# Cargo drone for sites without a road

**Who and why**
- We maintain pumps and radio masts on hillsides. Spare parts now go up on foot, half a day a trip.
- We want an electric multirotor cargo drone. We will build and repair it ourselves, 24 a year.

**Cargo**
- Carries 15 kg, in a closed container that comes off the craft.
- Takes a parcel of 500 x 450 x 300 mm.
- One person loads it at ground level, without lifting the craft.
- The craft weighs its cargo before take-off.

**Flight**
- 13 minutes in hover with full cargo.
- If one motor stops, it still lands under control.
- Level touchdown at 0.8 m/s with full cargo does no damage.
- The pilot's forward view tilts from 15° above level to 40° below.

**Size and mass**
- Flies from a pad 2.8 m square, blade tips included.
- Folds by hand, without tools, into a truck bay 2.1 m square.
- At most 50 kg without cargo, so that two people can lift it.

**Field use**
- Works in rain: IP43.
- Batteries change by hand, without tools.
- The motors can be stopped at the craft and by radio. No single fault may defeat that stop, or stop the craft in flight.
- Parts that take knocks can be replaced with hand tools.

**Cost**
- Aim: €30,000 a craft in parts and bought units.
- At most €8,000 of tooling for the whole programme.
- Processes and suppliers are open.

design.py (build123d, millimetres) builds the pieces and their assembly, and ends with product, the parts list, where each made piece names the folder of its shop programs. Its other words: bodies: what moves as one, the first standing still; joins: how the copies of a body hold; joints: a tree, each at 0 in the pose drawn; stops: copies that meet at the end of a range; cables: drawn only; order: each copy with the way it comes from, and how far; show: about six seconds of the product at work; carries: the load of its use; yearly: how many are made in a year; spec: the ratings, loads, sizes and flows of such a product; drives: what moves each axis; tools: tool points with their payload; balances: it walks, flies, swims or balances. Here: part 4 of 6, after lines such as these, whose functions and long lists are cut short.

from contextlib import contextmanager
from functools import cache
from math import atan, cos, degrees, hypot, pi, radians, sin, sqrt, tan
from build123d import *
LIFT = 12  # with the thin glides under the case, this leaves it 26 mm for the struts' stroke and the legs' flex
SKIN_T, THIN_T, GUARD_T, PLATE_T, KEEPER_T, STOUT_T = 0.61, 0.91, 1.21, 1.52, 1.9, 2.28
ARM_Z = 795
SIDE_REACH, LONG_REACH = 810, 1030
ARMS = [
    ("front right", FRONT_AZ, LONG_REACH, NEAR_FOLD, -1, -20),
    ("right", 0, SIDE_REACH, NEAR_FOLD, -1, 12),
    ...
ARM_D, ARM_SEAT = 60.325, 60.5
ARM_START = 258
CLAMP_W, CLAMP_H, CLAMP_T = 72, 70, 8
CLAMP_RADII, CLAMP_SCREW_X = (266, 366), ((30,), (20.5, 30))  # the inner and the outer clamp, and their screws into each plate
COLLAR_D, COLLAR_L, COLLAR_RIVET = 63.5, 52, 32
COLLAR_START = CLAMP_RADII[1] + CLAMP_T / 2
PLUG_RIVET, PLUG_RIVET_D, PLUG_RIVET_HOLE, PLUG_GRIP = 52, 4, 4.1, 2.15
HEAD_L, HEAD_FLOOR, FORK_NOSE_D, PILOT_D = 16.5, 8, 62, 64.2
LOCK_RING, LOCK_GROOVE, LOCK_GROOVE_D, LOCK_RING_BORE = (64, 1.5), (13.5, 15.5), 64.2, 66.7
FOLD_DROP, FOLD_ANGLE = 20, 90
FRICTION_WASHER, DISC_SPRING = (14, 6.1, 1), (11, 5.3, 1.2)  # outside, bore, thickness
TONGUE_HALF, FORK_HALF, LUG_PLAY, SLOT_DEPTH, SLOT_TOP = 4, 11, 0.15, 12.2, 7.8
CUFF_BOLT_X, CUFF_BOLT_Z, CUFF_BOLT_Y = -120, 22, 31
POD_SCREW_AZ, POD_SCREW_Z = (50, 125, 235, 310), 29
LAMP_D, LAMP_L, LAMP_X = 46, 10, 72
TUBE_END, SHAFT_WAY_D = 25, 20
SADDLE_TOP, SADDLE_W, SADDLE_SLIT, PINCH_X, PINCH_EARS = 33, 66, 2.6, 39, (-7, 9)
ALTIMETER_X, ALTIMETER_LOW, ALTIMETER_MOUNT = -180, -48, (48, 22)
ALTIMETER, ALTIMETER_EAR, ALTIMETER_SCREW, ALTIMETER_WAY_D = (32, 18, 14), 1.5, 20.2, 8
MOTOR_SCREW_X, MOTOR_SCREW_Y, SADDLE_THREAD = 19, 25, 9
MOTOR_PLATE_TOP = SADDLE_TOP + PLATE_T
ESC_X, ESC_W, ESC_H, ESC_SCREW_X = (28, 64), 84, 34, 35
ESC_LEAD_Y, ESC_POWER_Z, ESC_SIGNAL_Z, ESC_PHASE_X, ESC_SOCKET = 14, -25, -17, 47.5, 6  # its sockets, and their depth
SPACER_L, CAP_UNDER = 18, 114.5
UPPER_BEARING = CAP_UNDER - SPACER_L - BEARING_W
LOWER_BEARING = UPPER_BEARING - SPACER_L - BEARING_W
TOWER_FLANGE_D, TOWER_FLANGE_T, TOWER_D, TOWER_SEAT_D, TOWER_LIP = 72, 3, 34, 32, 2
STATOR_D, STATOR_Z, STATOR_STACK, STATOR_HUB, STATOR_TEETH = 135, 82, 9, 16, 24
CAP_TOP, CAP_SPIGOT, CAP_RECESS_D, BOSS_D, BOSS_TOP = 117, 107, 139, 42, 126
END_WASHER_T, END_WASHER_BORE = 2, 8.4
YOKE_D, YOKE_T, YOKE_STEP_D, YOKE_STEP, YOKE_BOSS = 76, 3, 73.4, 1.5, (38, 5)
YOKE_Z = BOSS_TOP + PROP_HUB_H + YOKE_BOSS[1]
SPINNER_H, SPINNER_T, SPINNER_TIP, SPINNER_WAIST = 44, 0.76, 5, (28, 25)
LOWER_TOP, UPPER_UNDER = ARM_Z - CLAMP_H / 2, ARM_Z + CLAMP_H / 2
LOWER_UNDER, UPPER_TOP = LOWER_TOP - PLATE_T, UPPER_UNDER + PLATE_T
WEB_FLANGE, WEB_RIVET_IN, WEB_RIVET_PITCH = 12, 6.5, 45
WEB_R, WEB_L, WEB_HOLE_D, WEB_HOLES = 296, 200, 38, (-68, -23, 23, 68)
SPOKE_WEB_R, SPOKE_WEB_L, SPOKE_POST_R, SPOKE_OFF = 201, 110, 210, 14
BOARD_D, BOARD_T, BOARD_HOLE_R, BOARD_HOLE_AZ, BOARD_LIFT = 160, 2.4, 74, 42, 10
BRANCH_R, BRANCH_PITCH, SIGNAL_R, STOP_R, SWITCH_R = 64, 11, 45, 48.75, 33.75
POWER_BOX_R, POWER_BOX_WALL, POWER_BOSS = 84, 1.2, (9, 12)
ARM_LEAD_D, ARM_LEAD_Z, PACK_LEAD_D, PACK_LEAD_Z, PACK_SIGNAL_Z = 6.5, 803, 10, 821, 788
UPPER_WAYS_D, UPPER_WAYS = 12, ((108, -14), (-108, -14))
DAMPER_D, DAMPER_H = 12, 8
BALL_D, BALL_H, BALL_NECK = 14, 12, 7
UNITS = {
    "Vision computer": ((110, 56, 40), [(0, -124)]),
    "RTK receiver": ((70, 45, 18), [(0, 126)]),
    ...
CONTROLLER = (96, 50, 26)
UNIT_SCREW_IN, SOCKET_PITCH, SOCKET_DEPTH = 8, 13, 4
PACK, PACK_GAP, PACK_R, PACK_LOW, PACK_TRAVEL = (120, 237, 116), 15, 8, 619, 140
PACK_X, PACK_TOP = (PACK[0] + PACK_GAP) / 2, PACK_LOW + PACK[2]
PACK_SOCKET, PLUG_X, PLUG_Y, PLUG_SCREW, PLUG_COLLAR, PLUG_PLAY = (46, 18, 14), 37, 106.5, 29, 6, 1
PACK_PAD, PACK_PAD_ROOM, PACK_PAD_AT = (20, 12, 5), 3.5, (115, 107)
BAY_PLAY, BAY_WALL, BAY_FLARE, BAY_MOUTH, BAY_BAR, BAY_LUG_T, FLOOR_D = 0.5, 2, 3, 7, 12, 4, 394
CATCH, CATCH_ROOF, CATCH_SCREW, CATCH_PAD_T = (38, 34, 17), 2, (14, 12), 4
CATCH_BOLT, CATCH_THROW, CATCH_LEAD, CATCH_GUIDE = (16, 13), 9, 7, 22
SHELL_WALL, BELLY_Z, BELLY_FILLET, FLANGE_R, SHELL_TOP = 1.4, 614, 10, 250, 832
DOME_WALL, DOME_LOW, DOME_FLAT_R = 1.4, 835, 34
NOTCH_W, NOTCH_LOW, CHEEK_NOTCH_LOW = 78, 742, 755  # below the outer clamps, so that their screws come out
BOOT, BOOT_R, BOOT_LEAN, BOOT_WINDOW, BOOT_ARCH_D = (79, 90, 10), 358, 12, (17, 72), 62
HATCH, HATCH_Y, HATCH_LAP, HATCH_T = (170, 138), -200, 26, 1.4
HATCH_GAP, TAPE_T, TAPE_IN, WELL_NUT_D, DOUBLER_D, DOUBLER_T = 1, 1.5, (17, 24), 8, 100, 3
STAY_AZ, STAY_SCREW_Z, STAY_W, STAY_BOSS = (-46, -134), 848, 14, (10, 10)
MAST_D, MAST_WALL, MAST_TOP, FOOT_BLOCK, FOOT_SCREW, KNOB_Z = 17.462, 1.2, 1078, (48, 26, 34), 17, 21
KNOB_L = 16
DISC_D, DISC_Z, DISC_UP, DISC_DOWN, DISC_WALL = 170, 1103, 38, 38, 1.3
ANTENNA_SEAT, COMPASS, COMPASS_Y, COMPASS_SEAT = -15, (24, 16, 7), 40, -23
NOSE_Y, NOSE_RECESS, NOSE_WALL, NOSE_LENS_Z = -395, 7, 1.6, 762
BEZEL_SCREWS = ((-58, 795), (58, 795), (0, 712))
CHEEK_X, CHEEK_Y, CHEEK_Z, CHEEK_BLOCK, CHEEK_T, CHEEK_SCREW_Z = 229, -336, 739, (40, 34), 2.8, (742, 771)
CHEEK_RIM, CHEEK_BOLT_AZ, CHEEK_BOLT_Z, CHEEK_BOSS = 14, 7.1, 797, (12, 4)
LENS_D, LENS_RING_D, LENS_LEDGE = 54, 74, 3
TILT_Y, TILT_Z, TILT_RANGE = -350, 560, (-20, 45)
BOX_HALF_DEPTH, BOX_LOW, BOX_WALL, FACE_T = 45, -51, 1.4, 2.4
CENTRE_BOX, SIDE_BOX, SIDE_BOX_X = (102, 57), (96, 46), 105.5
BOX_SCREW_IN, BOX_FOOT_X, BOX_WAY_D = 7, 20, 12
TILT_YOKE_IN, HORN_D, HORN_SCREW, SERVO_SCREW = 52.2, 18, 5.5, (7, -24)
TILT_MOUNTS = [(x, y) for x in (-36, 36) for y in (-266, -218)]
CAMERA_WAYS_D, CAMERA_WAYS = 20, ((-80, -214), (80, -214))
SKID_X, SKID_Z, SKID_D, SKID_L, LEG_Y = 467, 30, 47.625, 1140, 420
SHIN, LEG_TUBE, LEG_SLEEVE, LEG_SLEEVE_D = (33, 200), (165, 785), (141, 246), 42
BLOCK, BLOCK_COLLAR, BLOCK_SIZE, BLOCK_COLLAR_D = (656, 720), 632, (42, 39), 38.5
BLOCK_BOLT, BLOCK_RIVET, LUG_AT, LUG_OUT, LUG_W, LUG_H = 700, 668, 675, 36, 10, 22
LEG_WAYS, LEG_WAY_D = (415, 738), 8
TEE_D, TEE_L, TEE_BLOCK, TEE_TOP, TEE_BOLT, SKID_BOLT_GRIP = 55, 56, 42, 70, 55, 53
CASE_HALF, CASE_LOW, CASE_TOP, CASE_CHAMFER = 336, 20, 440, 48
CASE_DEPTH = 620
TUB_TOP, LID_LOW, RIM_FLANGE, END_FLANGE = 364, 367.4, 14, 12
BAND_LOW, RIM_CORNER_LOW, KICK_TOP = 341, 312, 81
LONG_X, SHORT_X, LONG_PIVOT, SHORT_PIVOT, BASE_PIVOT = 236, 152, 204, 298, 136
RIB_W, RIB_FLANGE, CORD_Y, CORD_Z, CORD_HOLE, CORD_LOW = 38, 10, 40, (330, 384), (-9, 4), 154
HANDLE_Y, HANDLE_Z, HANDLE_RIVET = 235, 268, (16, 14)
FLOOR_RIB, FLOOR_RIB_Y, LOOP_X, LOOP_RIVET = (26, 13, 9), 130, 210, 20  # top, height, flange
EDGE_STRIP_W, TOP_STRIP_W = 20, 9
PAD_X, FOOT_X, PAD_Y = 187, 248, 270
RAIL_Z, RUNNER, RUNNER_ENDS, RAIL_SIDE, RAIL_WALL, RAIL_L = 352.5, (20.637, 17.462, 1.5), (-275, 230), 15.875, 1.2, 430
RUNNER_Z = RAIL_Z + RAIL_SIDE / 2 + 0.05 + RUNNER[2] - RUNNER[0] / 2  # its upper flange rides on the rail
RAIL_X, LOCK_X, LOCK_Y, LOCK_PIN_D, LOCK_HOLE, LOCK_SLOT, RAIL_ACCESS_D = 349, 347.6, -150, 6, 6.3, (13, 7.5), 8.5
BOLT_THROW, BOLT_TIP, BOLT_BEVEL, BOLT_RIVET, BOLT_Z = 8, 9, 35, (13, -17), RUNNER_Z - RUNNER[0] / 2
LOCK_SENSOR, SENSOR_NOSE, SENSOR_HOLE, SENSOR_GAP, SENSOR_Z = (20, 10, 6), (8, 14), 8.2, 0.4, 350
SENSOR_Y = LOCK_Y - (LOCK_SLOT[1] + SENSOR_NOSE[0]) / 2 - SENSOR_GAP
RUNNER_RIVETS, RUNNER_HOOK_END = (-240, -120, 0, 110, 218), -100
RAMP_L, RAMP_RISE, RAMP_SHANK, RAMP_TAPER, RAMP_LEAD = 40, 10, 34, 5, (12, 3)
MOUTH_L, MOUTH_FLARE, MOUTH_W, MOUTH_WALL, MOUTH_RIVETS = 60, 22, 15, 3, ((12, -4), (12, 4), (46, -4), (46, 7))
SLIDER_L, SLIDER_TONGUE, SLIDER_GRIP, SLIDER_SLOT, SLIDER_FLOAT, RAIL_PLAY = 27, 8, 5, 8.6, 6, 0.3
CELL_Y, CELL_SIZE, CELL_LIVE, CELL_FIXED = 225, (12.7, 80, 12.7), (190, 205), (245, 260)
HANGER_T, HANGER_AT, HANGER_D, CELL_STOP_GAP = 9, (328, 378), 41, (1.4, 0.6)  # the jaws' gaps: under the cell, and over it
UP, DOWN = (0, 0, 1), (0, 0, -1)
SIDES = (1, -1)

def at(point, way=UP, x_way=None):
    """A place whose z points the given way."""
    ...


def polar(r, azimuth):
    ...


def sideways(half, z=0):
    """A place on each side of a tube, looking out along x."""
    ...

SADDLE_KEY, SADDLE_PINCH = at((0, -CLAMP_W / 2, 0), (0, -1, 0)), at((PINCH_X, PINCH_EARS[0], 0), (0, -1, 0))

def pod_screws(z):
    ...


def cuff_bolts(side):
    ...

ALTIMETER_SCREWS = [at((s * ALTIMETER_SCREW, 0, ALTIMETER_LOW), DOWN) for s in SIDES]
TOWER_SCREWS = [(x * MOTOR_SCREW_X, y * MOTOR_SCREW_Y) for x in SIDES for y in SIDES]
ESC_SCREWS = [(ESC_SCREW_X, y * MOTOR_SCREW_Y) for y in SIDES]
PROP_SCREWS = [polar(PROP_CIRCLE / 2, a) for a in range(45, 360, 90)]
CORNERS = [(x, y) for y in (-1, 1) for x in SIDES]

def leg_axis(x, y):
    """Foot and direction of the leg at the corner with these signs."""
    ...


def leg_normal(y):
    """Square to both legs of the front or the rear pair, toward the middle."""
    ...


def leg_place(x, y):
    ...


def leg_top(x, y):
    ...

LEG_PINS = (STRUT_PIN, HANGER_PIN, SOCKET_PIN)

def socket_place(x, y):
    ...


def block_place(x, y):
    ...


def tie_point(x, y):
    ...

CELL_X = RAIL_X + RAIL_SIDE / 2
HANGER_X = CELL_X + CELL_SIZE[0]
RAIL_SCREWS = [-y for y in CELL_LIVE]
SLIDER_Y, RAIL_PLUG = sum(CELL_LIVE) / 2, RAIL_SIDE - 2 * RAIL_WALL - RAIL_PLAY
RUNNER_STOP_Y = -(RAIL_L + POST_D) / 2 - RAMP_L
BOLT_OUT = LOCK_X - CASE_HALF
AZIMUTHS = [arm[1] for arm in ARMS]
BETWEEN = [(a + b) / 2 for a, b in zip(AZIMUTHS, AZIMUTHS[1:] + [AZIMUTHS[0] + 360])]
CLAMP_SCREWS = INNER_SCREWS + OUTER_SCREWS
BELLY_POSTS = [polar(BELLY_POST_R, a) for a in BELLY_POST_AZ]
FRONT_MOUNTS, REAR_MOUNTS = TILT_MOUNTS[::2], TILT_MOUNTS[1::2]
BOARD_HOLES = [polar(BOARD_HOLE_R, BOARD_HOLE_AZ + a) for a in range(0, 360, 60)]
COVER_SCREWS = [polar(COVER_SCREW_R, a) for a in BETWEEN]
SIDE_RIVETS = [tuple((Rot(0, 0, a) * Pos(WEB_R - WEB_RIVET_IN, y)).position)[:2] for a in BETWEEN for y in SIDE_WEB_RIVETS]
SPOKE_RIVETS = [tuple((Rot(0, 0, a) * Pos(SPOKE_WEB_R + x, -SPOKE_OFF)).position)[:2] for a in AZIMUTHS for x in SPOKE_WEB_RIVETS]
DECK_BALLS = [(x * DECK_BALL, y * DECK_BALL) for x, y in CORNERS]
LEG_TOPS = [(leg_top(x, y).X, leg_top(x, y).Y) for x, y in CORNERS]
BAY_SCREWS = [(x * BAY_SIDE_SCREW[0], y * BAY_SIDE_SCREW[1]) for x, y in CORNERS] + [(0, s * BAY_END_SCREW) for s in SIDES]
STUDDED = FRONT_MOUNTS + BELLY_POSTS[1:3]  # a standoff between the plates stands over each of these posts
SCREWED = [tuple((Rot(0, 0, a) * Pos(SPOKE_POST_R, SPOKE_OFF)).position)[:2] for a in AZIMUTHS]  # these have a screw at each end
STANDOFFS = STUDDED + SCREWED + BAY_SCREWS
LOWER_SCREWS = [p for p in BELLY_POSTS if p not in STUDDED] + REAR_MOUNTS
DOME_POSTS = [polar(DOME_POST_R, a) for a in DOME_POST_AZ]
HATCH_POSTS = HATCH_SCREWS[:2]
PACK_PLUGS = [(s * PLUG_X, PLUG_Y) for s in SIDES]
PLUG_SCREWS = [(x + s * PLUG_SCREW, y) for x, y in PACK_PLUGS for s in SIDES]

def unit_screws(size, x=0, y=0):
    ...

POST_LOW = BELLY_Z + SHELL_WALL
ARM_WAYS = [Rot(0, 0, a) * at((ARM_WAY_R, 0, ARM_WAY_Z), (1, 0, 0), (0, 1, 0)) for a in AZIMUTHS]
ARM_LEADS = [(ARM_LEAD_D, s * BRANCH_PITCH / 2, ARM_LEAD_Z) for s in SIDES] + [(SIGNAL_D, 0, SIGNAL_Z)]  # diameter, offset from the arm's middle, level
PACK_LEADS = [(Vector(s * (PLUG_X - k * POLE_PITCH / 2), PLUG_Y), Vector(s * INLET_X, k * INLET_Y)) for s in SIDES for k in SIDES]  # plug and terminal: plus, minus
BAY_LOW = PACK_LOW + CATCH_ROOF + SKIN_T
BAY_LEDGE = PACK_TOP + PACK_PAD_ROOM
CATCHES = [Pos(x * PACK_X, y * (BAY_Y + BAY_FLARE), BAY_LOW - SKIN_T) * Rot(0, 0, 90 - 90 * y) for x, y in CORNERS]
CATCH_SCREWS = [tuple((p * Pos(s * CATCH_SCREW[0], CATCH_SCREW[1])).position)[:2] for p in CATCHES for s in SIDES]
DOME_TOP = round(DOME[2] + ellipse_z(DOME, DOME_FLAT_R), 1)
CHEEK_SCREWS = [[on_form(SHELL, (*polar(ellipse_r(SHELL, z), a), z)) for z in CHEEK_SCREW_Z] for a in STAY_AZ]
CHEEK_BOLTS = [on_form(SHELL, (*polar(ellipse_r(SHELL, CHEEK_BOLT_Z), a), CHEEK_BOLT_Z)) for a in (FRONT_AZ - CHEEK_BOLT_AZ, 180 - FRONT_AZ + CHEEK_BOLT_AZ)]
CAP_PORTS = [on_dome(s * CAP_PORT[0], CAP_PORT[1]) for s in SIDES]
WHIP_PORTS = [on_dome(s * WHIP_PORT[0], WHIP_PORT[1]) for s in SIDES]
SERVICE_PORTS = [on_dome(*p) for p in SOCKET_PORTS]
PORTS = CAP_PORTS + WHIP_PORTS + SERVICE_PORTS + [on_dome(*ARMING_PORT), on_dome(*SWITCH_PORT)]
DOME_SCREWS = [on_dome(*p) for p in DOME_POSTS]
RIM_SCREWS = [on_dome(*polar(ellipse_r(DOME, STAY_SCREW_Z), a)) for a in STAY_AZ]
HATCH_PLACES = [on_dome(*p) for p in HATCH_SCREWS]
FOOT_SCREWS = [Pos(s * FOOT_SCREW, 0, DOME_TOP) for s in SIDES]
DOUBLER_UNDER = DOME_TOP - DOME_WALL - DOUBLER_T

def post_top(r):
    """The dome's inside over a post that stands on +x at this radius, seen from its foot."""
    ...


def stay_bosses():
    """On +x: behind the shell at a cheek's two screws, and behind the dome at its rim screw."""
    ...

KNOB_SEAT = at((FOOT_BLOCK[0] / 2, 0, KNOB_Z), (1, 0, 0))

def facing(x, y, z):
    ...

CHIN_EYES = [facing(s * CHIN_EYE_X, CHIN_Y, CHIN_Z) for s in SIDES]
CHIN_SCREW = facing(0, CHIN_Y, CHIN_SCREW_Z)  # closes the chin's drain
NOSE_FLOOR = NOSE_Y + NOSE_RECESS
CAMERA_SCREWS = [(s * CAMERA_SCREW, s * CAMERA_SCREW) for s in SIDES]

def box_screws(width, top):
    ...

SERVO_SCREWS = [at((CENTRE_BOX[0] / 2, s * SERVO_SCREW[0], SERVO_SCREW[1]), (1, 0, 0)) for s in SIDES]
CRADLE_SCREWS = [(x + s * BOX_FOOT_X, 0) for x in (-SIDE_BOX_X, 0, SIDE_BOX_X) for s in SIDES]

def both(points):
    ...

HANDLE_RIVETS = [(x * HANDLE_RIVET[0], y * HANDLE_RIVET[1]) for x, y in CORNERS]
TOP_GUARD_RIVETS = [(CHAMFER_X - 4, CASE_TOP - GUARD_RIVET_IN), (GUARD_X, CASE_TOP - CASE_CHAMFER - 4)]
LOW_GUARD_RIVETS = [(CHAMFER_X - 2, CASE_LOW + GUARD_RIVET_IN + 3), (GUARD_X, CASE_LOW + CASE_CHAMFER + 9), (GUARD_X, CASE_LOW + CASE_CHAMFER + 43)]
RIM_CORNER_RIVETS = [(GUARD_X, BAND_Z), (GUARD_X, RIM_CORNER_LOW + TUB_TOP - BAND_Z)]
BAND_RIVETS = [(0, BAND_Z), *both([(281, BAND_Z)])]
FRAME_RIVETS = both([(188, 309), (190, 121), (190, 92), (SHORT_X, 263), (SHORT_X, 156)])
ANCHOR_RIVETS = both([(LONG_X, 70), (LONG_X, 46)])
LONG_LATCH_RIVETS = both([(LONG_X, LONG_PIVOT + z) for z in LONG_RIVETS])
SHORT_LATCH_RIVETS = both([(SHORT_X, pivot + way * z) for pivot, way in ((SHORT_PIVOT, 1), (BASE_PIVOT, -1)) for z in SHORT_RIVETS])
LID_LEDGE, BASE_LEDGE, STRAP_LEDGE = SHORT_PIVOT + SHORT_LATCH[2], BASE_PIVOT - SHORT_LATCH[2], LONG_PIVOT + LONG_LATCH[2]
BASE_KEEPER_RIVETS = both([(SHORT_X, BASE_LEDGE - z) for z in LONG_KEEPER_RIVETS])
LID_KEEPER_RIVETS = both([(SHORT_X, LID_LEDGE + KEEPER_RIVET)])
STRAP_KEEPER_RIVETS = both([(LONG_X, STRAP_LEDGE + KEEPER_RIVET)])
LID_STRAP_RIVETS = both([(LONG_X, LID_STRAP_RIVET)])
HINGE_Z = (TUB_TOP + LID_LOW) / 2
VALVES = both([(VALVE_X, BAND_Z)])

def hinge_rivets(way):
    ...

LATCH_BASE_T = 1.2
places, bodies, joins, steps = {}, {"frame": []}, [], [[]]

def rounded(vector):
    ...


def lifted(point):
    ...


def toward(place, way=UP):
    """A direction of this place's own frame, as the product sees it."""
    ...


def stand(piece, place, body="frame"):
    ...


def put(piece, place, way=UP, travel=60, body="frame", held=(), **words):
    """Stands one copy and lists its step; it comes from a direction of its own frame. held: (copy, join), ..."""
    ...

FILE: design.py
def put_all(piece, spots, way=UP, travel=40, body="frame", held=()):
    """Stands copies that don't touch; those that come from one direction share a step."""
    copies, ways = [stand(piece, p, body) for p in spots], {}
    for copy, place in zip(copies, spots):
        ways.setdefault(tuple(toward(place, way)), []).append(copy)
        joins.extend([copy, other, how] for other, how in held)
    steps[-1].extend({"put": names, "from": list(direction), "travel": travel} for direction, names in ways.items())
    return copies


def put_unit(parts, way, travel):
    """The fixed and the moving part of a bought unit, (piece, place, body) each, go in together."""
    copies = [stand(*part) for part in parts]
    steps[-1].append({"put": copies, **({"path": way} if travel is None else {"from": way, "travel": travel})})
    return copies


@contextmanager
def aside(name, way, travel, **words):
    """What is put inside is built as a group, which then comes from this direction."""
    steps.append([])
    yield
    group = steps.pop()
    steps[-1] += [{"group": name, "steps": group}, {"put": ["@" + name], "from": rounded(way), "travel": travel, **words}]


def over(points, z, way=UP):
    return [at((x, y, z), way, (1, 0, 0)) for x, y in points]


def bolt(piece, place, grip, body="frame"):
    """A screw at this place, and its lock nut behind the grip."""
    put(piece, place, travel=80, body=body)
    put("Lock nut", place * Pos(0, 0, -grip) * FLIP, travel=15, body=body)


def rivet_webs(z, way):
    put_all("Rivet 2.72", over(SIDE_RIVETS, z, way), travel=20)
    put_all("Rivet 2.11", over(SPOKE_RIVETS, z, way), travel=20)


ALONG = Plane.YZ.location
FLIP = Rot(180, 0, 0)
BOX_FLOOR, COVER_TOP = LOWER_TOP + POWER_BOX_WALL, UPPER_TOP + PLATE_T
BOARD_Z, DECK_Z = BOX_FLOOR + BOARD_LIFT, COVER_TOP + BALL_H
arm_frames = {arm[0]: Pos(0, 0, ARM_Z) * Rot(0, 0, arm[1]) for arm in ARMS}

# The lower plate, with the posts and the battery bay under it, and the webs and the power box on it
lower_plate = put("Lower plate", Pos(0, 0, LOWER_UNDER))
put_all("Side web", [Rot(0, 0, a) * at((WEB_R, 0, ARM_Z), (-1, 0, 0), (0, -1, 0)) for a in BETWEEN], (0, 1, 0))
put_all("Spoke web", [Rot(0, 0, a) * at((SPOKE_WEB_R, -SPOKE_OFF - WEB_RIVET_IN, ARM_Z), (0, 1, 0), (-1, 0, 0)) for a in AZIMUTHS], (0, 1, 0))
rivet_webs(LOWER_UNDER, DOWN)
put_all("Pack plug", over(PACK_PLUGS, LOWER_UNDER), DOWN)
put_all("Belly post", over(BELLY_POSTS + FRONT_MOUNTS, POST_LOW), DOWN)
put_all("Camera post", over(REAR_MOUNTS, BELLY_Z), DOWN)
put_all("Frame screw", over(LOWER_SCREWS + PLUG_SCREWS, LOWER_TOP))
put_all("Post stud", over(STUDDED, LOWER_TOP + 9))
put_all("Standoff", over(STANDOFFS, LOWER_TOP))
put_all("Frame screw", over(SCREWED, LOWER_UNDER, DOWN))
catches = {}
with aside("bay", DOWN, 160):
    bay = put("Battery bay", Pos())
    put_all("Battery pad", over([(x * PACK_PAD_AT[0], y * PACK_PAD_AT[1]) for x, y in CORNERS], BAY_LEDGE, DOWN), held=[(bay, "glue")])
    put("Bay floor", Pos(0, 0, BAY_LOW - SKIN_T), DOWN, held=[(bay, "glue")])
    for (x, y), spot in zip(CORNERS, CATCHES):
        name = f"{'rear' if y > 0 else 'front'} {'right' if x > 0 else 'left'} catch"
        catches[name] = spot, put_unit([("Catch case", spot, "frame"), ("Catch bolt", spot, name)], [0, 0, -1], 30)
    for spot in over(CATCH_SCREWS, BAY_LOW - SKIN_T - 1.5, DOWN):
        bolt("Tower screw", spot, 1.5 + SKIN_T + CATCH_PAD_T)
put_all("Tower screw", over(BAY_SCREWS, LOWER_UNDER - BAY_LUG_T, DOWN))
put_all("Leg post", over(LEG_TOPS, LOWER_TOP))
with aside("power box", UP, 90):
    power_box = put("Power box", Pos())
    put_all("Hatch insert", over(COVER_SCREWS, UPPER_UNDER), held=[(power_box, "press")])
    put_all("Arm grommet", ARM_WAYS, travel=15, held=[(power_box, "snap")])
put_all("Board post", over(BOARD_HOLES, BOX_FLOOR), travel=80)
put_all("Camera screw", over(BOARD_HOLES, LOWER_UNDER, DOWN))
put("Power board", Pos(0, 0, BOARD_Z), travel=80)
put_all("Short screw", over(BOARD_HOLES, BOARD_Z + BOARD_T), travel=80)

# The arms, each with its fold
forks, tongues, sleeves, outers = {}, {}, {}, {}
for name, azimuth, reach, fold, hand, heading in ARMS:
    arm, body = arm_frames[name], f"{name} arm"
    joint = arm * Pos(fold, 0) * ALONG
    with aside(body, UP, 100):
        forks[name] = put("Fork knuckle", joint)
        put("Fold liner", joint, held=[(forks[name], "glue")])
        with aside(f"{name} tongue", toward(joint), 30):
            tongues[name] = put("Tongue knuckle", joint * Rot(0, 180, 0), body=body)
            put("Fold liner", joint * Rot(0, 180, 0), body=body, held=[(tongues[name], "glue")])
        put_all("Friction washer", [joint * at((s * TONGUE_HALF, -FOLD_DROP, 0), (s, 0, 0), (0, -1, 0)) for s in SIDES], (1, 0, 0), 25)
        seat, head = (joint * Pos(0, -FOLD_DROP) * p for p in sideways(FORK_HALF))
        put("Fold pin", head)
        put("Disc spring", seat, travel=30)
        put("Fold nut", seat * Pos(0, 0, DISC_SPRING[2]), travel=30)
        put("Lock ring", joint * Pos(0, 0, sum(LOCK_GROOVE) / 2), UP, 60, body, held=[(tongues[name], "press")])  # stretched on
        sleeves[name] = put("Lock sleeve", joint, DOWN, 85, f"{name} sleeve")
        kind = "Rear" if "rear" in name else "Front" if "front" in name else "Side"
        outers[name] = put("Outer tube" if kind == "Side" else f"{kind} outer tube", joint * Pos(0, 0, HEAD_L), body=body, held=[(tongues[name], "glue")])
        stub = put(f"{kind} stub tube", arm * Pos(ARM_START, 0) * ALONG, DOWN, held=[(forks[name], "glue")])
        for z, part in ((PLUG_RIVET, body), (-PLUG_RIVET, "frame")):
            put_all("Knuckle rivet", [joint * p for p in sideways(ARM_D / 2, z)], body=part)
        if kind != "Front":
            collar = arm * Pos(COLLAR_START, 0) * ALONG
            put("Root collar", collar, DOWN, 180, held=[(stub, "glue")])
            put_all("Collar rivet", [collar * p for p in sideways(COLLAR_D / 2, COLLAR_RIVET)])
        for piece, r in zip(("Root clamp", "Inner clamp"), CLAMP_RADII[::-1]):
            put(piece, arm * Pos(r, 0) * ALONG, DOWN, 130, held=[(stub, "glue")])
            put_all("Frame screw", [arm * Pos(r, 0) * ALONG * p for p in sideways(CLAMP_W / 2)])
put_all("Frame screw", over(CLAMP_SCREWS, LOWER_UNDER, DOWN))

# The upper plate with the avionics
with aside("upper deck", UP, 60):
    upper_plate = put("Upper plate", Pos(0, 0, UPPER_UNDER))
    put_all("Deck grommet", over(UPPER_WAYS, UPPER_UNDER), held=[(upper_plate, "snap")])
    for unit, (size, spots) in UNITS.items():
        put_all(unit, over(spots, UPPER_TOP))
        put_all("Short screw", over([p for spot in spots for p in unit_screws(size, *spot)], UPPER_UNDER, DOWN))
    for piece, insert, spots in (("Dome post", "Dome insert", DOME_POSTS), ("Hatch post", "Hatch insert", HATCH_POSTS)):
        for x, y in spots:
            foot = at((x, y, UPPER_TOP), UP, (x, y, 0))
            pillar = put(piece, foot)
            put(insert, foot * post_top(hypot(x, y)), held=[(pillar, "press")])  # its knurl is melted in
    put_all("Tapping screw", over(DOME_POSTS + HATCH_POSTS, UPPER_UNDER, DOWN))
put_all("Frame screw", over(CLAMP_SCREWS + STANDOFFS, UPPER_TOP))
rivet_webs(UPPER_TOP, UP)
with aside("power cover", UP, 70):
    power_cover = put("Power cover", Pos(0, 0, UPPER_TOP))
    balls = put_all("Damping ball", over(DECK_BALLS, COVER_TOP), held=[(power_cover, "snap")])
    with aside("flight deck", UP, 50):
        put("Avionics deck", Pos(0, 0, DECK_Z), held=[(ball, "snap") for ball in balls])
        put("Flight controller", Pos(0, 0, DECK_Z + PLATE_T))
        put_all("Short screw", over(unit_screws(CONTROLLER), DECK_Z, DOWN))
put_all("Camera screw", over(COVER_SCREWS, COVER_TOP), travel=60)

# The body shell with its nose and cheeks
NOSE_LENS = facing(0, NOSE_FLOOR - NOSE_WALL, NOSE_LENS_Z)
with aside("body", DOWN, 240):
    shell = put("Body shell", Pos())
    with aside("nose", (0, -1, 0), 110):
        fairing = put("Nose fairing", Pos(), held=[(shell, "glue")])
        put("Beacon", CHIN_EYES[1], held=[(fairing, "glue")])
        put("Range sensor", CHIN_EYES[0], held=[(fairing, "glue")])
        put("Cover screw", CHIN_SCREW, travel=20)
    for s, piece, azimuth, screws, seat in zip(SIDES, ("Right cheek", "Left cheek"), STAY_AZ, CHEEK_SCREWS, CHEEK_BOLTS):
        with aside(f"stay {s}", (*polar(-1, azimuth), 0), 30):
            stay = put("Dome stay", Rot(0, 0, azimuth), held=[(shell, "glue")])
            put_all("Dome insert", [Rot(0, 0, azimuth) * p for p in stay_bosses()], held=[(stay, "press")])
        cheek = put(piece, Pos(), (s * 0.5, -0.866, 0))
        put("Range sensor", facing(s * CHEEK_X, CHEEK_Y, CHEEK_Z), held=[(cheek, "glue")])
        put_all("Cheek screw", [p * Pos(0, 0, CHEEK_BOSS[1]) for p in screws])
        bolt("Cheek screw", seat * Pos(0, 0, CHEEK_BOSS[1]), CHEEK_BOSS[1] + SHELL_WALL + 0.05)
with aside("nose camera", (0, -1, 0), 60):
    bezel = put("Nose bezel", Pos())
    put("Camera", NOSE_LENS * Pos(0, 0, -NOSE_WALL), DOWN)
    put_all("Camera screw", [NOSE_LENS * Pos(x, y) for x, y in CAMERA_SCREWS])
    put("Lens glass", NOSE_LENS * Pos(0, 0, LENS_LEDGE), held=[(bezel, "glue")])
put_all("Cover screw", [facing(x, NOSE_FLOOR - NOSE_WALL, z) for x, z in BEZEL_SCREWS], travel=20)
for azimuth in AZIMUTHS:
    put("Arm boot", Rot(0, 0, azimuth) * Pos(BOOT_R, 0, NOTCH_LOW) * Rot(0, BOOT_LEAN, 0) * Pos(-BOOT[2] / 2, 0) * ALONG, held=[(shell, "glue")], in_place="opened")

# The belly ring, with the yoke of the camera bar on its dampers
RING_UNDER = BELLY_Z - SKIN_T
with aside("belly", DOWN, 40):
    belly_ring = put("Belly ring", Pos(0, 0, RING_UNDER))
    put_all("Belly grommet", over(CAMERA_WAYS, RING_UNDER), held=[(belly_ring, "snap")])
put_all("Frame screw", over(BELLY_POSTS, RING_UNDER, DOWN))
put_all("Damper", over(TILT_MOUNTS, RING_UNDER), DOWN)
TILT = Pos(0, TILT_Y, TILT_Z)
tilt_yoke = put("Tilt yoke", TILT, DOWN)
put_all("Damper screw", over(TILT_MOUNTS, RING_UNDER - DAMPER_H - STOUT_T, DOWN))


def close_camera(centre, face_piece, size):
    front = centre * facing(0, -BOX_HALF_DEPTH, 0)
    with aside(f"camera {len(places['Camera'])}", (0, -1, 0), 60):
        face = put(face_piece, centre, body="camera bar")
        put("Camera", front * Pos(0, 0, -FACE_T), DOWN, body="camera bar")
        put_all("Camera screw", [front * Pos(x, y) for x, y in CAMERA_SCREWS], body="camera bar")
        put("Lens glass", front * Pos(0, 0, LENS_LEDGE), body="camera bar", held=[(face, "glue")])
    put_all("Cover screw", [front * Pos(x, z) for x, z in box_screws(*size)], body="camera bar")


with aside("centre camera", (0, -1, 0), 120):
    centre_housing = put("Centre housing", TILT, body="camera bar")
    left = TILT * at((-CENTRE_BOX[0] / 2, 0, 0), (-1, 0, 0))
    put("Tilt bush", left, body="camera bar", held=[(centre_housing, "glue")])
    put("Tilt pivot", left * Pos(0, 0, TILT_YOKE_IN - CENTRE_BOX[0] / 2), path=[[16, 0, 0], [0, -70, 0]])
    servo = put_unit([("Servo case", TILT, "camera bar"), ("Servo horn", TILT, "frame")], [[-8, 0, 0], [0, -70, 0]], None)
    put_all("Camera screw", [TILT * p for p in SERVO_SCREWS], body="camera bar")
YOKE_OUT = TILT_YOKE_IN + STOUT_T
put_all("Short screw", [TILT * at((YOKE_OUT, s * HORN_SCREW, 0), (1, 0, 0)) for s in SIDES])
put("Camera screw", TILT * at((-YOKE_OUT, 0, 0), (-1, 0, 0)))
close_camera(TILT, "Centre face", CENTRE_BOX)
CRADLE = TILT * Pos(0, 0, BOX_LOW)
put("Camera cradle", CRADLE, DOWN, body="camera bar")
put_all("Tapping screw", [CRADLE * p for p in over(CRADLE_SCREWS[2:4], -PLATE_T, DOWN)], body="camera bar")
for s in SIDES:
    side = TILT * Pos(s * SIDE_BOX_X, 0)
    with aside(f"side camera {s}", (0, -1, 0), 120):
        put("Side housing", side, body="camera bar")
        close_camera(side, "Side face", SIDE_BOX)
    under = side * Pos(0, 0, BOX_LOW - PLATE_T)
    hood = put("Sensor hood", under, DOWN, body="camera bar")
    put_all("Tapping screw", [under * p for p in over([(k * BOX_FOOT_X, 0) for k in SIDES], -2, DOWN)], body="camera bar")
    put("Air probe", under * Pos(0, 0, -2), DOWN, body="camera bar", held=[(hood, "glue")])


# Legs, ties and skids. One jig drills the holes that place all that is on a leg; what lies below the sleeve's pin comes off.
for x, y in CORNERS:
    leg, way = leg_place(x, y), leg_axis(x, y)[1]
    with aside(f"leg {x} {y}", -way, 200):
        leg_tube = put("Leg tube", leg * Pos(0, 0, LEG_TUBE[0]))
        half = Rot(0, 0, 0 if y > 0 else 180)
        put("Hanger" if x * y > 0 else "Mirrored hanger", half, path=[rounded(-way * 220)], held=[(leg_tube, "glue")])
        put("Spring seat", leg, DOWN, 200)
        put("Leg block", block_place(x, y), UP, 170, held=[(leg_tube, "glue")])
        bolt("Block bolt", leg * at((0, -BLOCK_SIZE[1] / 2, BLOCK_BOLT), (0, -1, 0)), BLOCK_SIZE[1])
        put_all("Rivet 3.12", [leg * at((0, s * BLOCK_SIZE[1] / 2, BLOCK_RIVET), (0, s, 0)) for s in SIDES], travel=20)
        put_all("Leg grommet", [leg * Pos(0, 0, z) for z in LEG_WAYS], (0, 1, 0), 15, held=[(leg_tube, "snap")])
        put("Leg socket", socket_place(x, y), held=[(leg_tube, "glue")])
        put("Strut spring", leg, DOWN, 150)
        tee = at(leg.position, way, (Vector(0, 1, 0) - way * way.Y) * y)
        with aside(f"strut {x} {y}", -way, 100):
            shin = put("Lower leg", tee * Pos(0, 0, SHIN[0]))
            put("Leg sleeve", leg, UP, 70)
            put("Strut piston", leg, UP, 70, held=[(shin, "glue")])
        put_all("Spring pin", [leg * at((0, 0, z), (x * y, 0, 0)) for z in LEG_PINS], travel=50, held=[(leg_tube, "press")])
        foot = put("Skid tee" if x * y > 0 else "Mirrored skid tee", Pos(leg.position) * half, path=[rounded(-way * 60)])
        bolt("Leg bolt", tee * at((0, TEE_BLOCK / 2, TEE_BOLT), (0, 1, 0)), TEE_BLOCK)
        put("Skid pad", at((x * SKID_X, y * LEG_Y, -LIFT), UP, (1, 0, 0)), DOWN, 20, held=[(foot, "glue")])
    put("Socket screw", Pos(leg_top(x, y).X, leg_top(x, y).Y, UPPER_TOP), travel=100)
    if x > 0:
        put("Leg tie", at(Vector(0, *tuple(tie_point(x, y))[1:]) + leg_normal(y) * LUG_W / 2, leg_normal(y), (1, 0, 0)), (-1, 0, 0), 620)
    else:
        for s in SIDES:
            bolt("Tie bolt", at(tie_point(s, y) - leg_normal(y) * LUG_W / 2, -leg_normal(y)), LUG_W + GUARD_T)
for x in SIDES:
    skid = put("Skid", at((x * SKID_X, -SKID_L / 2, SKID_Z), (0, 1, 0), (1, 0, 0)), DOWN, 1100)
    for y in SIDES:
        bolt("Skid bolt", at((x * (SKID_X + SKID_BOLT_GRIP / 2), y * LEG_Y, SKID_Z), (x, 0, 0)), SKID_BOLT_GRIP)
    put_all("Ferrule", [at((x * SKID_X, y * SKID_L / 2, SKID_Z), (0, y, 0)) for y in SIDES], travel=80, held=[(skid, "press")])

# Cargo rails on their load cells
ramps = {}
for x in SIDES:
    half = Rot(0, 0, 0 if x > 0 else 180)
    put_all("Load cell", [half * Pos(CELL_X + CELL_SIZE[0] / 2, y * CELL_Y, RAIL_Z) * Rot(0 if y > 0 else 180, 0, 0) for y in SIDES], (-1, 0, 0))
    put_all("Hanger screw", [half * at((HANGER_X + HANGER_T, s * y, RAIL_Z), (1, 0, 0)) for s in SIDES for y in CELL_FIXED])
    put("Rail slider", Pos(x * RAIL_X, SLIDER_Y, RAIL_Z) * half, (-1, 0, 0))
    put_all("Tower screw", [at((x * (CELL_X - SLIDER_GRIP), y, RAIL_Z), (-x, 0, 0)) for y in CELL_LIVE])
    rail = put("Cargo rail" if x > 0 else "Mirrored cargo rail", Pos(x * RAIL_X, 0, RAIL_Z) * Rot(0, 0 if x > 0 else 180, 0), path=[[0, -SLIDER_L - 10, 0], [-x * 40, 0, 0]])
    ramps[x] = put("Rail ramp", Pos(x * RAIL_X, -RAIL_L / 2, RAIL_Z), path=[[0, -RAMP_SHANK - 2, 0], [-x * 40, 0, 0]], held=[(rail, "glue")])
    put_all("Frame screw", [at((x * (CELL_X - RAIL_WALL), y, RAIL_Z), (-x, 0, 0)) for y in RAIL_SCREWS])
    put("Lock sensor", at((x * CELL_X, SENSOR_Y, SENSOR_Z), (x, 0, 0), (0, 1, 0)), travel=20, held=[(rail, "glue")])

# Each battery is pushed up into the bay by its grip, plugs itself in, and is caught at both ends
packs = {}
for x, side in zip(SIDES, ("right", "left")):
    pushed = {parts[1]: toward(spot, (0, CATCH_THROW, 0)) for name, (spot, parts) in catches.items() if side in name}
    packs[side] = put("Battery", Pos(x * PACK_X, 0, PACK_LOW), DOWN, PACK_TRAVEL, f"{side} battery", aside=pushed)

# The pod and the motor on each arm. Each bell, bonded and painted, is balanced on its shaft in two planes to G2.5 (4 g mm), with putty inside the cap and the drum's lower rim.
# A side arm sways at 40 to 57 Hz, where the rotors work. Its controller hangs on two lossy rubber mounts, tuned to 53 Hz, and so damps the sway to about a third.
pod_frames, controllers, motors = {}, {}, {}
for name, azimuth, reach, fold, hand, heading in ARMS:
    arm, body, rotor = arm_frames[name], f"{name} arm", f"{name} rotor"
    pod, out = arm * Pos(reach, 0), toward(arm, (1, 0, 0))
    pod_frames[name], spin = pod, pod * Rot(0, 0, heading - azimuth)
    pod_shell = put("Pod shell", pod, (1, 0, 0), 180, body=body)
    for seat in cuff_bolts(-1 if abs(azimuth) < 90 else 1):
        bolt("Cuff bolt", pod * seat, 2 * CUFF_BOLT_Y, body)
    for x in (-MOTOR_SCREW_X, MOTOR_SCREW_X):
        put("Saddle", pod * Pos(x, 0) * ALONG, body=body, held=[(outers[name], "clamp")], path=[rounded(Vector(out) * (TUBE_END + CLAMP_T - x)), [0, 0, 90]])
        put("Frame screw", pod * Pos(x, 0) * ALONG * SADDLE_KEY, body=body)
        put("Hanger screw", pod * Pos(x, 0) * ALONG * SADDLE_PINCH, body=body)
    if "rear" in name:
        under = pod * Pos(ALTIMETER_X, 0)
        put("Altimeter mount", under, DOWN, 30, body, held=[(outers[name], "glue")])
        put("Ground sensor", under * Pos(0, 0, ALTIMETER_LOW), DOWN, 30, body)
        put_all("Cover screw", [under * p * Pos(0, 0, ALTIMETER_EAR) for p in ALTIMETER_SCREWS], travel=15, body=body)
    with aside(f"{name} controller", UP, 70):
        tuned = reach == SIDE_REACH
        controllers[name] = pod * Pos(0, 0, SADDLE_TOP - DAMPER_H * tuned)
        put("Motor controller", controllers[name], DOWN, body=body)
        if tuned:
            put_all("Tuned mount", [controllers[name] * Pos(x, y) * FLIP for x, y in ESC_SCREWS], DOWN, body=body)
        put("Motor plate", pod * Pos(0, 0, SADDLE_TOP), body=body)
        put_all("Damper screw" if tuned else "Frame screw", [pod * Pos(x, y, MOTOR_PLATE_TOP) for x, y in ESC_SCREWS], body=body)
    with aside(f"{name} tower", UP, 30):
        tower = put("Bearing tower", pod, body=body)
        for z in (UPPER_BEARING, LOWER_BEARING):
            put_unit([("Bearing outer ring", pod * Pos(0, 0, z), body), ("Bearing inner ring", spin * Pos(0, 0, z), rotor)], [0, 0, -1], 70)
            if z == UPPER_BEARING:
                put("Outer spacer", pod * Pos(0, 0, z - SPACER_L), DOWN, 70, body)
                put("Inner spacer", spin * Pos(0, 0, z - SPACER_L), DOWN, 70, rotor)
        put("Circlip", pod * Pos(0, 0, LOWER_BEARING), DOWN, 40, body, held=[(tower, "snap")])
    put_all("Tower screw", [pod * Pos(x, y, MOTOR_PLATE_TOP + TOWER_FLANGE_T) for x, y in TOWER_SCREWS], travel=80, body=body)
    put("Vent ring", pod, travel=90, body=body)
    put_all("Cover screw", [pod * p for p in pod_screws(POD_SCREW_Z)], travel=15, body=body)
    stator = put("Stator", pod * Pos(0, 0, STATOR_Z), body=body, held=[(tower, "glue")])
    with aside(rotor, UP, 70):
        cap = put("Bell cap", spin, body=rotor)
        put("Motor shaft", spin, travel=80, body=rotor)
        put("Inner spacer", spin * Pos(0, 0, CAP_UNDER - SPACER_L), DOWN, body=rotor)
        drum = put("Bell drum", spin, DOWN, body=rotor, held=[(cap, "glue")])
        motors[name] = [stator, put("Magnet ring", spin * Pos(0, 0, STATOR_Z), DOWN, body=rotor, held=[(drum, "glue")])]
    put("End washer", spin * Pos(0, 0, LOWER_BEARING - END_WASHER_T), DOWN, 120, rotor)
    put("Shaft screw", spin * Pos(0, 0, LOWER_BEARING - END_WASHER_T) * FLIP, UP, 130, rotor)
    put("Navigation lamp", pod * at((LAMP_X, 0, 0), (1, 0, 0)), body=body, held=[(pod_shell, "glue")])
    put("Pod guard", pod, DOWN, 30, body)
    put_all("Cover screw", [pod * p for p in pod_screws(-POD_SCREW_Z)], travel=15, body=body)

# The dome, with its antennas and fittings; eight screws hold it all round
with aside("dome", UP, 160):
    dome = put("Dome", Pos())
    put("Dome seal", Pos(0, 0, DOME_LOW), held=[(dome, "glue")], in_place="opened")
    put("Mast doubler", Pos(), DOWN, held=[(dome, "glue")])
    whips = [at(p.position, p.z_axis.direction, -(Vector(UP) - p.z_axis.direction * p.z_axis.direction.Z)) for p in WHIP_PORTS]
    for piece, spots in (("Capped connector", CAP_PORTS), ("Whip antenna", whips), ("Service socket", SERVICE_PORTS), ("Arming button", PORTS[-2:-1]),
                         ("Power switch", [at(p.position, p.z_axis.direction, Vector(UP).cross(p.z_axis.direction)) for p in PORTS[-1:]])):
        put_all(piece, spots)
    for spots, hollow in ((PORTS[:4], 0.1), (PORTS[4:], 0.25)):  # a nut bears on the hollow of the dome with its corners
        put_all("Port nut", [p * Pos(0, 0, -DOME_WALL - hollow) * FLIP for p in spots], travel=20)
    mast_foot = put("Mast foot", Pos(0, 0, DOME_TOP), held=[(dome, "glue")])  # bedded in sealant
    put_all("Mast screw", [p * Pos(0, 0, DOUBLER_UNDER - DOME_TOP) * FLIP for p in FOOT_SCREWS])
    mast = put("Mast", Pos(0, 0, DOME_TOP + 2), held=[(mast_foot, "glue")])
    put("Dome insert", Pos(0, 0, DOME_TOP) * KNOB_SEAT, held=[(mast_foot, "press")])
    put("Mast knob", at((MAST_D / 2 + KNOB_L, 0, DOME_TOP + KNOB_Z), (1, 0, 0)))
    antenna_bowl = put("Antenna bowl", Pos(0, 0, DISC_Z), held=[(mast, "glue")])
    put("Compass", Pos(0, COMPASS_Y, DISC_Z + COMPASS_SEAT), held=[(antenna_bowl, "glue")])
    put("RTK antenna", Pos(0, 0, DISC_Z + ANTENNA_SEAT), held=[(antenna_bowl, "glue")])
    put("Antenna cap", Pos(0, 0, DISC_Z), held=[(antenna_bowl, "glue")])
    put("Rain brow", Pos(), travel=20, held=[(dome, "glue")])
    put_all("Well nut", HATCH_PLACES[2:], travel=20, held=[(dome, "snap")])
    put("Hatch seal", Pos(), (0, -0.4, 0.9), 30, held=[(dome, "glue")])
put_all("Thumb screw", [p * Pos(0, 0, 0.05) for p in DOME_SCREWS])
put_all("Frame screw", RIM_SCREWS)
put("Hatch", Pos(), (0, -0.4, 0.9), 30)
put_all("Hatch screw", [p * Pos(0, 0, HATCH_GAP + HATCH_T) for p in HATCH_PLACES], travel=20)

# The case
RIVET_GRIPS = (1.22, 1.61, 1.82, 2.11, 2.42, 2.51, 2.72, 3.12)


def rivet(spots, *layers, body="case", inside=0.0):
    """Through the skin and the layers on it, and through what lies inside it."""
    grip = min(RIVET_GRIPS, key=lambda g: abs(g - sum(layers) - inside))
    put_all(f"Rivet {grip}", [p * Pos(0, 0, grip - SKIN_T - inside) for p in spots], travel=20, body=body)


FRONT, BACK = Plane.XZ.offset(CASE_DEPTH / 2).location, Rot(0, 0, 180) * Plane.XZ.offset(CASE_DEPTH / 2).location
INWARD = Rot(0, 180, 0)
latches, hinges = {}, []


def on(end, points):
    return [end * Pos(x, z) for x, z in points]


def cord_eye(spot, body):
    put("Cord eye", spot * Pos(0, 0, -SKIN_T) * INWARD, travel=20, body=body)
    rivet([spot], SKIN_T, body=body, inside=1)


def ribs(piece, panel, body):
    put_all(piece, [p * Pos(0, 0, -SKIN_T) * INWARD for p in on(BACK, both([(SHORT_X, 0)]))], body=body, held=[(panel, "glue")])


with aside("case", (0, -1, 0), 800):
    tub = put("Tub wrap", Pos(), body="case")
    for y in SIDES:
        floor = Pos(0, y * FLOOR_RIB_Y, CASE_LOW + SKIN_T)
        with aside(f"floor rib {y}", UP, 360):
            put("Floor rib", floor, body="case", held=[(tub, "glue")])
            loops = on(floor * Pos(0, 0, FLOOR_RIB[1]), both([(LOOP_X, 0)]))
            put_all("Strap loop", loops, body="case")
            rivet([p * Pos(s * LOOP_RIVET, 0) for p in loops for s in SIDES], SKIN_T, 1)
    for end, piece in ((FRONT, "Tub front"), (BACK, "Tub back")):
        panel = put(piece, end * INWARD, DOWN, body="case", held=[(tub, "glue")])
        for guard in ("Tub guard", "Mirrored tub guard"):
            put(guard, end * Pos(0, 0, GUARD_T) * INWARD, DOWN, body="case")
        put_all("Rim corner", [end * Pos(0, 0, GUARD_T) * INWARD, end * Pos(0, TUB_TOP + RIM_CORNER_LOW, GUARD_T) * FLIP], DOWN, body="case")
        rivet(on(end, both(LOW_GUARD_RIVETS + RIM_CORNER_RIVETS)), SKIN_T, GUARD_T)
    ribs("Tub rib", panel, "case")
    for piece in ("Front band", "Front frame", "Kick plate"):
        put(piece, FRONT, body="case")
    put_all("Latch strap", on(FRONT, both([(LONG_X, 0)])), body="case")
    put_all("Edge strip", on(FRONT, both([(CASE_HALF - 1 - EDGE_STRIP_W / 2, 0)])), body="case", held=[("Tub front-1", "glue")])
    rivet(on(FRONT, BAND_RIVETS + FRAME_RIVETS), SKIN_T, SKIN_T)
    OVER = FRONT * Pos(0, 0, SKIN_T)
    put_all("Vent plug", on(OVER, VALVES), body="case", held=[("Tub front-1", "snap")])
    put_all("Strap anchor", on(OVER, both([(LONG_X, 0)])), body="case")
    put_all("Long keeper", [p * Rot(0, 0, 180) for p in on(OVER, both([(SHORT_X, BASE_LEDGE)]))], body="case", held=[("Kick plate-1", "glue")])
    rivet(on(FRONT, ANCHOR_RIVETS), SKIN_T, SKIN_T, SKIN_T)
    rivet(on(FRONT, BASE_KEEPER_RIVETS), SKIN_T, SKIN_T, KEEPER_T)
    for x, side in zip(SIDES, ("right", "left")):
        wall = at((x * CASE_HALF, 0, 0), (x, 0, 0), (0, x, 0))
        put("Runner" if x > 0 else "Mirrored runner", Pos(x * CASE_HALF, 0, RUNNER_Z) * Rot(0, 0 if x > 0 else 180, 0), (1, 0, 0), body="case")
        rivet(on(wall, [(x * y, RUNNER_Z) for y in RUNNER_RIVETS]), SKIN_T, RUNNER[2])
        put("Runner mouth" if x > 0 else "Mirrored runner mouth", Pos(x * CASE_HALF, RUNNER_ENDS[1], RUNNER_Z) * Rot(0, 0 if x > 0 else 180, 0), (1, 0, 0), body="case")
        rivet(on(wall, [(x * (RUNNER_ENDS[1] + y), RUNNER_Z + z) for y, z in MOUTH_RIVETS]), SKIN_T, KEEPER_T)
        put("Stop spacer", Pos(x * LOCK_X, RUNNER_STOP_Y, BOLT_Z + RUNNER[2]), (x, 0, 0), 30, "case")
        bolt("Stop screw", Pos(x * LOCK_X, RUNNER_STOP_Y, BOLT_Z + RUNNER[0]), RUNNER[0], "case")
        cord_eye(wall * Pos(x * CORD_Y, CORD_Z[0]), "case")
        handles = on(wall, both([(HANDLE_Y, HANDLE_Z)]))
        put_all("Handle doubler", [p * Pos(0, 0, -SKIN_T) * INWARD for p in handles], body="case", held=[(tub, "glue")])
        put_all("Case handle", handles, body="case")
        rivet([p for handle in handles for p in on(handle, HANDLE_RIVETS)], SKIN_T, 1, inside=THIN_T)
    put_all("Case foot", over([(x * FOOT_X, y * PAD_Y) for x, y in CORNERS], CASE_LOW, DOWN), body="case", held=[(tub, "glue")])
    put("Climate logger", Pos(0, 240, CASE_LOW + SKIN_T), travel=360, body="case", held=[(tub, "glue")])
    put("Lid gasket", Pos(0, 0, TUB_TOP), body="case", held=[(tub, "glue")])
    with aside("lid", UP, 60):
        lid = put("Lid wrap", Pos(), body="lid")
        for end, piece in ((FRONT, "Lid front"), (BACK, "Lid back")):
            panel = put(piece, end * INWARD, DOWN, body="lid", held=[(lid, "glue")])
            corner = end * Pos(0, 0, GUARD_T) * INWARD
            other = corner * Pos(CASE_TOP - CASE_HALF, CASE_TOP - CASE_HALF) * Rot(0, 0, 90)
            put_all("Lid guard", [corner, other], DOWN, body="lid")
            rivet(on(end, both(TOP_GUARD_RIVETS)), SKIN_T, GUARD_T, body="lid")
        ribs("Lid rib", panel, "lid")
        for x in SIDES:
            cord_eye(at((x * CASE_HALF, CORD_Y, CORD_Z[1]), (x, 0, 0), (0, x, 0)), "lid")
        put("Top strip", FRONT, body="lid", held=[("Lid front-1", "glue")])
        for s in SIDES:
            strap = put("Lid strap", Pos(s * LONG_X, 0), travel=70, body="lid")
            put("Keeper", OVER * Pos(s * LONG_X, STRAP_LEDGE), body="lid", held=[(strap, "glue")])
        put_all("Keeper", on(FRONT, both([(SHORT_X, LID_LEDGE)])), body="lid", held=[("Lid front-1", "glue")])
        rivet(on(BACK, LID_STRAP_RIVETS), SKIN_T, SKIN_T, body="lid")
        rivet(on(FRONT, LID_KEEPER_RIVETS), SKIN_T, KEEPER_T, body="lid")
        rivet(on(FRONT, STRAP_KEEPER_RIVETS), SKIN_T, SKIN_T, KEEPER_T, body="lid")
        put_all("Stacking pad", over([(x * PAD_X, y * PAD_Y) for x, y in CORNERS], CASE_TOP), body="lid", held=[(lid, "glue")])
    for spot in on(BACK, both([(SHORT_X, HINGE_Z)])):
        hinges.append(put_unit([("Fixed leaf", spot, "case"), ("Lid leaf", spot, "lid")], [0, 1, 0], 30))
    rivet(on(BACK, hinge_rivets(-1)), SKIN_T, 1.5, inside=SKIN_T)
    rivet(on(BACK, hinge_rivets(1)), SKIN_T, 1.5, body="lid", inside=SKIN_T)
    for s, side in zip(SIDES, ("right", "left")):
        for kind, x, z in (("Long", LONG_X, LONG_PIVOT), ("Short", SHORT_X, SHORT_PIVOT)):
            spot, name = OVER * Pos(s * x, z), f"{side} {kind.lower()} latch"
            latches[name] = spot, put_unit([(f"{kind} latch base", spot, "case"), (f"{kind} latch lever", spot, name)], [0, -1, 0], 30)
        spot = OVER * Pos(s * SHORT_X, BASE_PIVOT) * Rot(0, 0, 180)
        put_unit([("Short latch base", spot, "case"), ("Short latch lever", spot, "case")], [0, -1, 0], 30)  # the lower pair frees nothing and stays shut
    rivet(on(FRONT, LONG_LATCH_RIVETS + SHORT_LATCH_RIVETS), SKIN_T, SKIN_T, LATCH_BASE_T)
bolts = {}
for x, side in zip(SIDES, ("right", "left")):
    spot = at((x * CASE_HALF, LOCK_Y, BOLT_Z), (x, 0, 0), (0, x, 0))
    bevel_aft = spot if x > 0 else spot * Pos(0, 0, 2 * BOLT_OUT) * INWARD
    bolts[f"{side} bolt"] = put_unit([("Bolt case", spot, "case"), ("Spring bolt", bevel_aft, f"{side} bolt")], [[0, 0, -10], [x * 40, 0, 0]], None)
    rivet(on(spot, both([BOLT_RIVET])), SKIN_T, 1)

# Propellers go on last, each with four screws through its hub
for name, azimuth, reach, fold, hand, heading in ARMS:
    spin, rotor = pod_frames[name] * Rot(0, 0, heading - azimuth), f"{name} rotor"
    put("Propeller CCW" if hand > 0 else "Propeller CW", spin * Pos(0, 0, BOSS_TOP), body=rotor)
    with aside(f"{name} yoke", UP, 40):
        put("Hub yoke", spin * Pos(0, 0, YOKE_Z), body=rotor)
        put("Spinner post", spin * Pos(0, 0, YOKE_Z + YOKE_T), body=rotor)
        put("Hanger screw", spin * Pos(0, 0, YOKE_Z - YOKE_BOSS[1]) * FLIP, body=rotor)
    put_all("Hub screw", [spin * Pos(x, y, YOKE_Z + YOKE_T) for x, y in PROP_SCREWS], travel=50, body=rotor)
    put("Spinner", spin * Pos(0, 0, YOKE_Z + YOKE_T - YOKE_STEP), body=rotor)
    put("Frame screw", spin * Pos(0, 0, YOKE_Z + YOKE_T - YOKE_STEP + SPINNER_H), body=rotor)


# ---------------------------------------------------------------- cables

cables = []
PLUS, MINUS, LEAD, PHASE = "#b0201c plastic", "black rubber", "#303236 plastic", "#d9a520 plastic"


def cable(d, finish, corners, bodies=()):
    """Straight runs between corners, which are bent to 3.2 diameters. The corners lie on the frame, but for the first few, whose bodies are given."""
    points, through = [Vector(c) for c in corners], []
    ways = [(b - a).normalized() for a, b in zip(points, points[1:])]
    for k, point in enumerate(points):
        body, before, after = bodies[k] if k < len(bodies) else "frame", ways[max(k - 1, 0)], ways[min(k, len(ways) - 1)]
        reach = 3.2 * d * tan(radians(before.get_angle(after)) / 2)
        for spot, way in ([(point - before * reach, before), (point + after * reach, after)] if reach > 0.01 else [(point, after)]):
            through.append([body, lifted(spot), rounded(way)])
    cables.append({"d": d, "finish": finish, "through": through})


def point_of(place, x=0, y=0, z=0):
    return (place * Pos(x, y, z)).position


def socket(unit, k, row, copy=0):
    """The floor of a unit's socket, counted from the left, in its front (-1) or rear (1) row."""
    size = UNITS[unit][0] if unit in UNITS else CONTROLLER
    return point_of(places[unit][copy], (k - (size[0] // SOCKET_PITCH - 1) / 2) * SOCKET_PITCH, row * (size[1] - 14) / 2, size[2] - SOCKET_DEPTH)


def level(point, z):
    return Vector(point[0], point[1], z) if isinstance(point, tuple) else Vector(point.X, point.Y, z)


def arch(start, end, z):
    """Up from the start, across at this level, and to the end."""
    return [level(start, z), level(end, z), end]


def port(place):
    return [point_of(place, z=-10), point_of(place, z=-30)]


BOARD_TOP = BOARD_Z + BOARD_T
SLACK_R, SLACK_FROM, SLACK_TO, FOLD_RUN = 18, 292, 418, 1
VISION, FLIGHT = "Vision computer", "Flight controller"


def pad(x, y):
    return Vector(x, y, BOARD_TOP)


def into_box(start, z, way, plug):
    """Up from a socket, across at this level, down through the power box's cover, and to a plug on the board."""
    return [start, *arch(start, level(way, UPPER_UNDER - 8), z), level(plug, BOARD_TOP + 26), pad(*plug)]


# Rails
#   51.8 V, 160 A in hover. At full thrust a rotor takes 3063 W at its shaft, which is 73 A at 87 % and a sagged 48 V: 440 A in all, 220 A a pack. One pack alone can hover the craft.
#   Each pack has a 300 A fuse, and feeds the power board through a 200 A plug (300 A peak), two 4 AWG leads and 350 A terminals. It reports its current on CAN.
#   A pack's outputs are off until the power switch closes the enable line, so that nothing outside the packs is live when the craft is off.
#   Its main output also needs the pack's own drive line closed; the packs then compare their voltages, precharge the bus and close, only if both are plugged in and within 0.2 V.
#   Its auxiliary output is limited to 5 A electronically, behind a fuse that breaks 10 kA at 80 V, and stays on when the drives are cut.
#   12 V, 8 A: converter on the right pack's auxiliary output. It feeds the vision computer, and through that the cameras, the beacon and the servo.
#   5 V, 6 A: converter on the left pack's. It feeds the flight controller, and through that the receiver, the compass, the radios and the lock sensors.
#   The flight controller and the stop receiver each take both converters, and run on either.
# Drives
#   Each rotor: a 120 A controller in its pod, on two 8 AWG wires from an XT90 outlet with its own 100 A fuse, and three phase leads. It needs no encoder and no brake, and feeds the pod's lamp.
#   All its leads have keyed plugs at both ends, and its signal cable carries CAN and two run lines.
# Stop
#   The dome's lock-out button and the stop receiver have four contacts each, in series in pairs, and either opens four lines.
#   Two are the run lines, which the receiver feeds with 12 V. A controller runs only while one of them is live, so a broken, grounded or wet line can't keep it running; each arm's cores have their own 10 k.
#   Two are the packs' drive lines, which never enter an arm. Open, they take the 51.8 V off the board and all six controllers.
#   So no single fault defeats the stop, and no single fault stops the craft in flight. The flight controller reads the run lines through 200 k and 10 k (2.8 V at worst), and the drive lines on CAN;
#   it arms only after it has seen all four open and close, and with both cargo bolts home or no case on the rails.
#   The button locks the drives out while people work on the craft; the rotors are armed and stopped from outside their ring, by the receiver's handset. Loss of link leaves all four lines closed.
# Camera tilt: a bus servo with its own driver and encoder, on one cable from the vision computer.
# Sensors
#   Vision computer: four cameras, three range sensors, four load cells and a service socket, one cable each.
#   Flight controller: the compass on the mast, two air probes, two lock sensors, a service socket, the RTK receiver with its antenna, two radios with two antenna ports each, and the board's CAN hub.
#   Two altimeters under the rear arms take 12 V and CAN from the nearest rotor's controller.
for name, azimuth, reach, fold, hand, heading in ARMS:
    arm, pod, controller, body = arm_frames[name], pod_frames[name], controllers[name], f"{name} arm"
    # In the pod each wire skirts the shaft's screw; it crosses the fold on the liners, and a loose turn in the stub tube gives it the 30 mm that folding or unplugging takes.
    for (d, y, z), finish, r, s, plug_z, phase in zip(ARM_LEADS, (PLUS, MINUS, LEAD), (BRANCH_R, BRANCH_R, SIGNAL_R), (1, -1, 0), (ESC_POWER_Z, ESC_POWER_Z, ESC_SIGNAL_Z), (-30, 210, 90)):
        outer = [point_of(controller, x, ESC_LEAD_Y * (s or 1), plug_z) for x in (ESC_X[0] + ESC_SOCKET, -40)] + [point_of(arm, fold + 70, 8 * s, FOLD_RUN)]
        turn = [(SLACK_TO + (SLACK_FROM - SLACK_TO) * k / 6, *polar(SLACK_R, phase + 60 * k)) for k in range(7)]
        inner = [point_of(arm, *p) for p in [(fold - 60, 8 * s, FOLD_RUN), *turn, (ARM_START - 8, y, z - ARM_Z), (r, y, z - ARM_Z)]]
        cable(d, finish, [*outer, *inner, level(inner[-1], BOARD_TOP)], [body] * len(outer))
    for y in (-7, 0, 7):
        cable(5.5, PHASE, [point_of(controller, ESC_PHASE_X, y, -ESC_SOCKET), point_of(pod, ESC_PHASE_X, y, STATOR_Z - STATOR_STACK / 2)], [body] * 2)
    cable(3, LEAD, [point_of(controller, x, 0, ESC_POWER_Z) for x in (ESC_X[1] - ESC_SOCKET, LAMP_X)], [body] * 2)
    if "rear" in name:
        run = [point_of(pod, *p) for p in ((ALTIMETER_X, 0, ALTIMETER_LOW + ALTIMETER[2]), (ALTIMETER_X, 0, -10), (CUFF_BOLT_X, -10, -10))]
        run += [point_of(controller, x, -ESC_LEAD_Y, ESC_SIGNAL_Z) for x in (-40, ESC_X[0] + ESC_SOCKET)]
        cable(3, LEAD, run, [body] * len(run))

PLUG_TOP, AUX_Z = LOWER_UNDER + PLUG_COLLAR, 796
for (plug, terminal), finish in zip(PACK_LEADS, (PLUS, MINUS) * 2):
    cable(PACK_LEAD_D, finish, [level(plug, PLUG_TOP), *arch(plug, level(terminal, BOARD_TOP), PACK_LEAD_Z)])
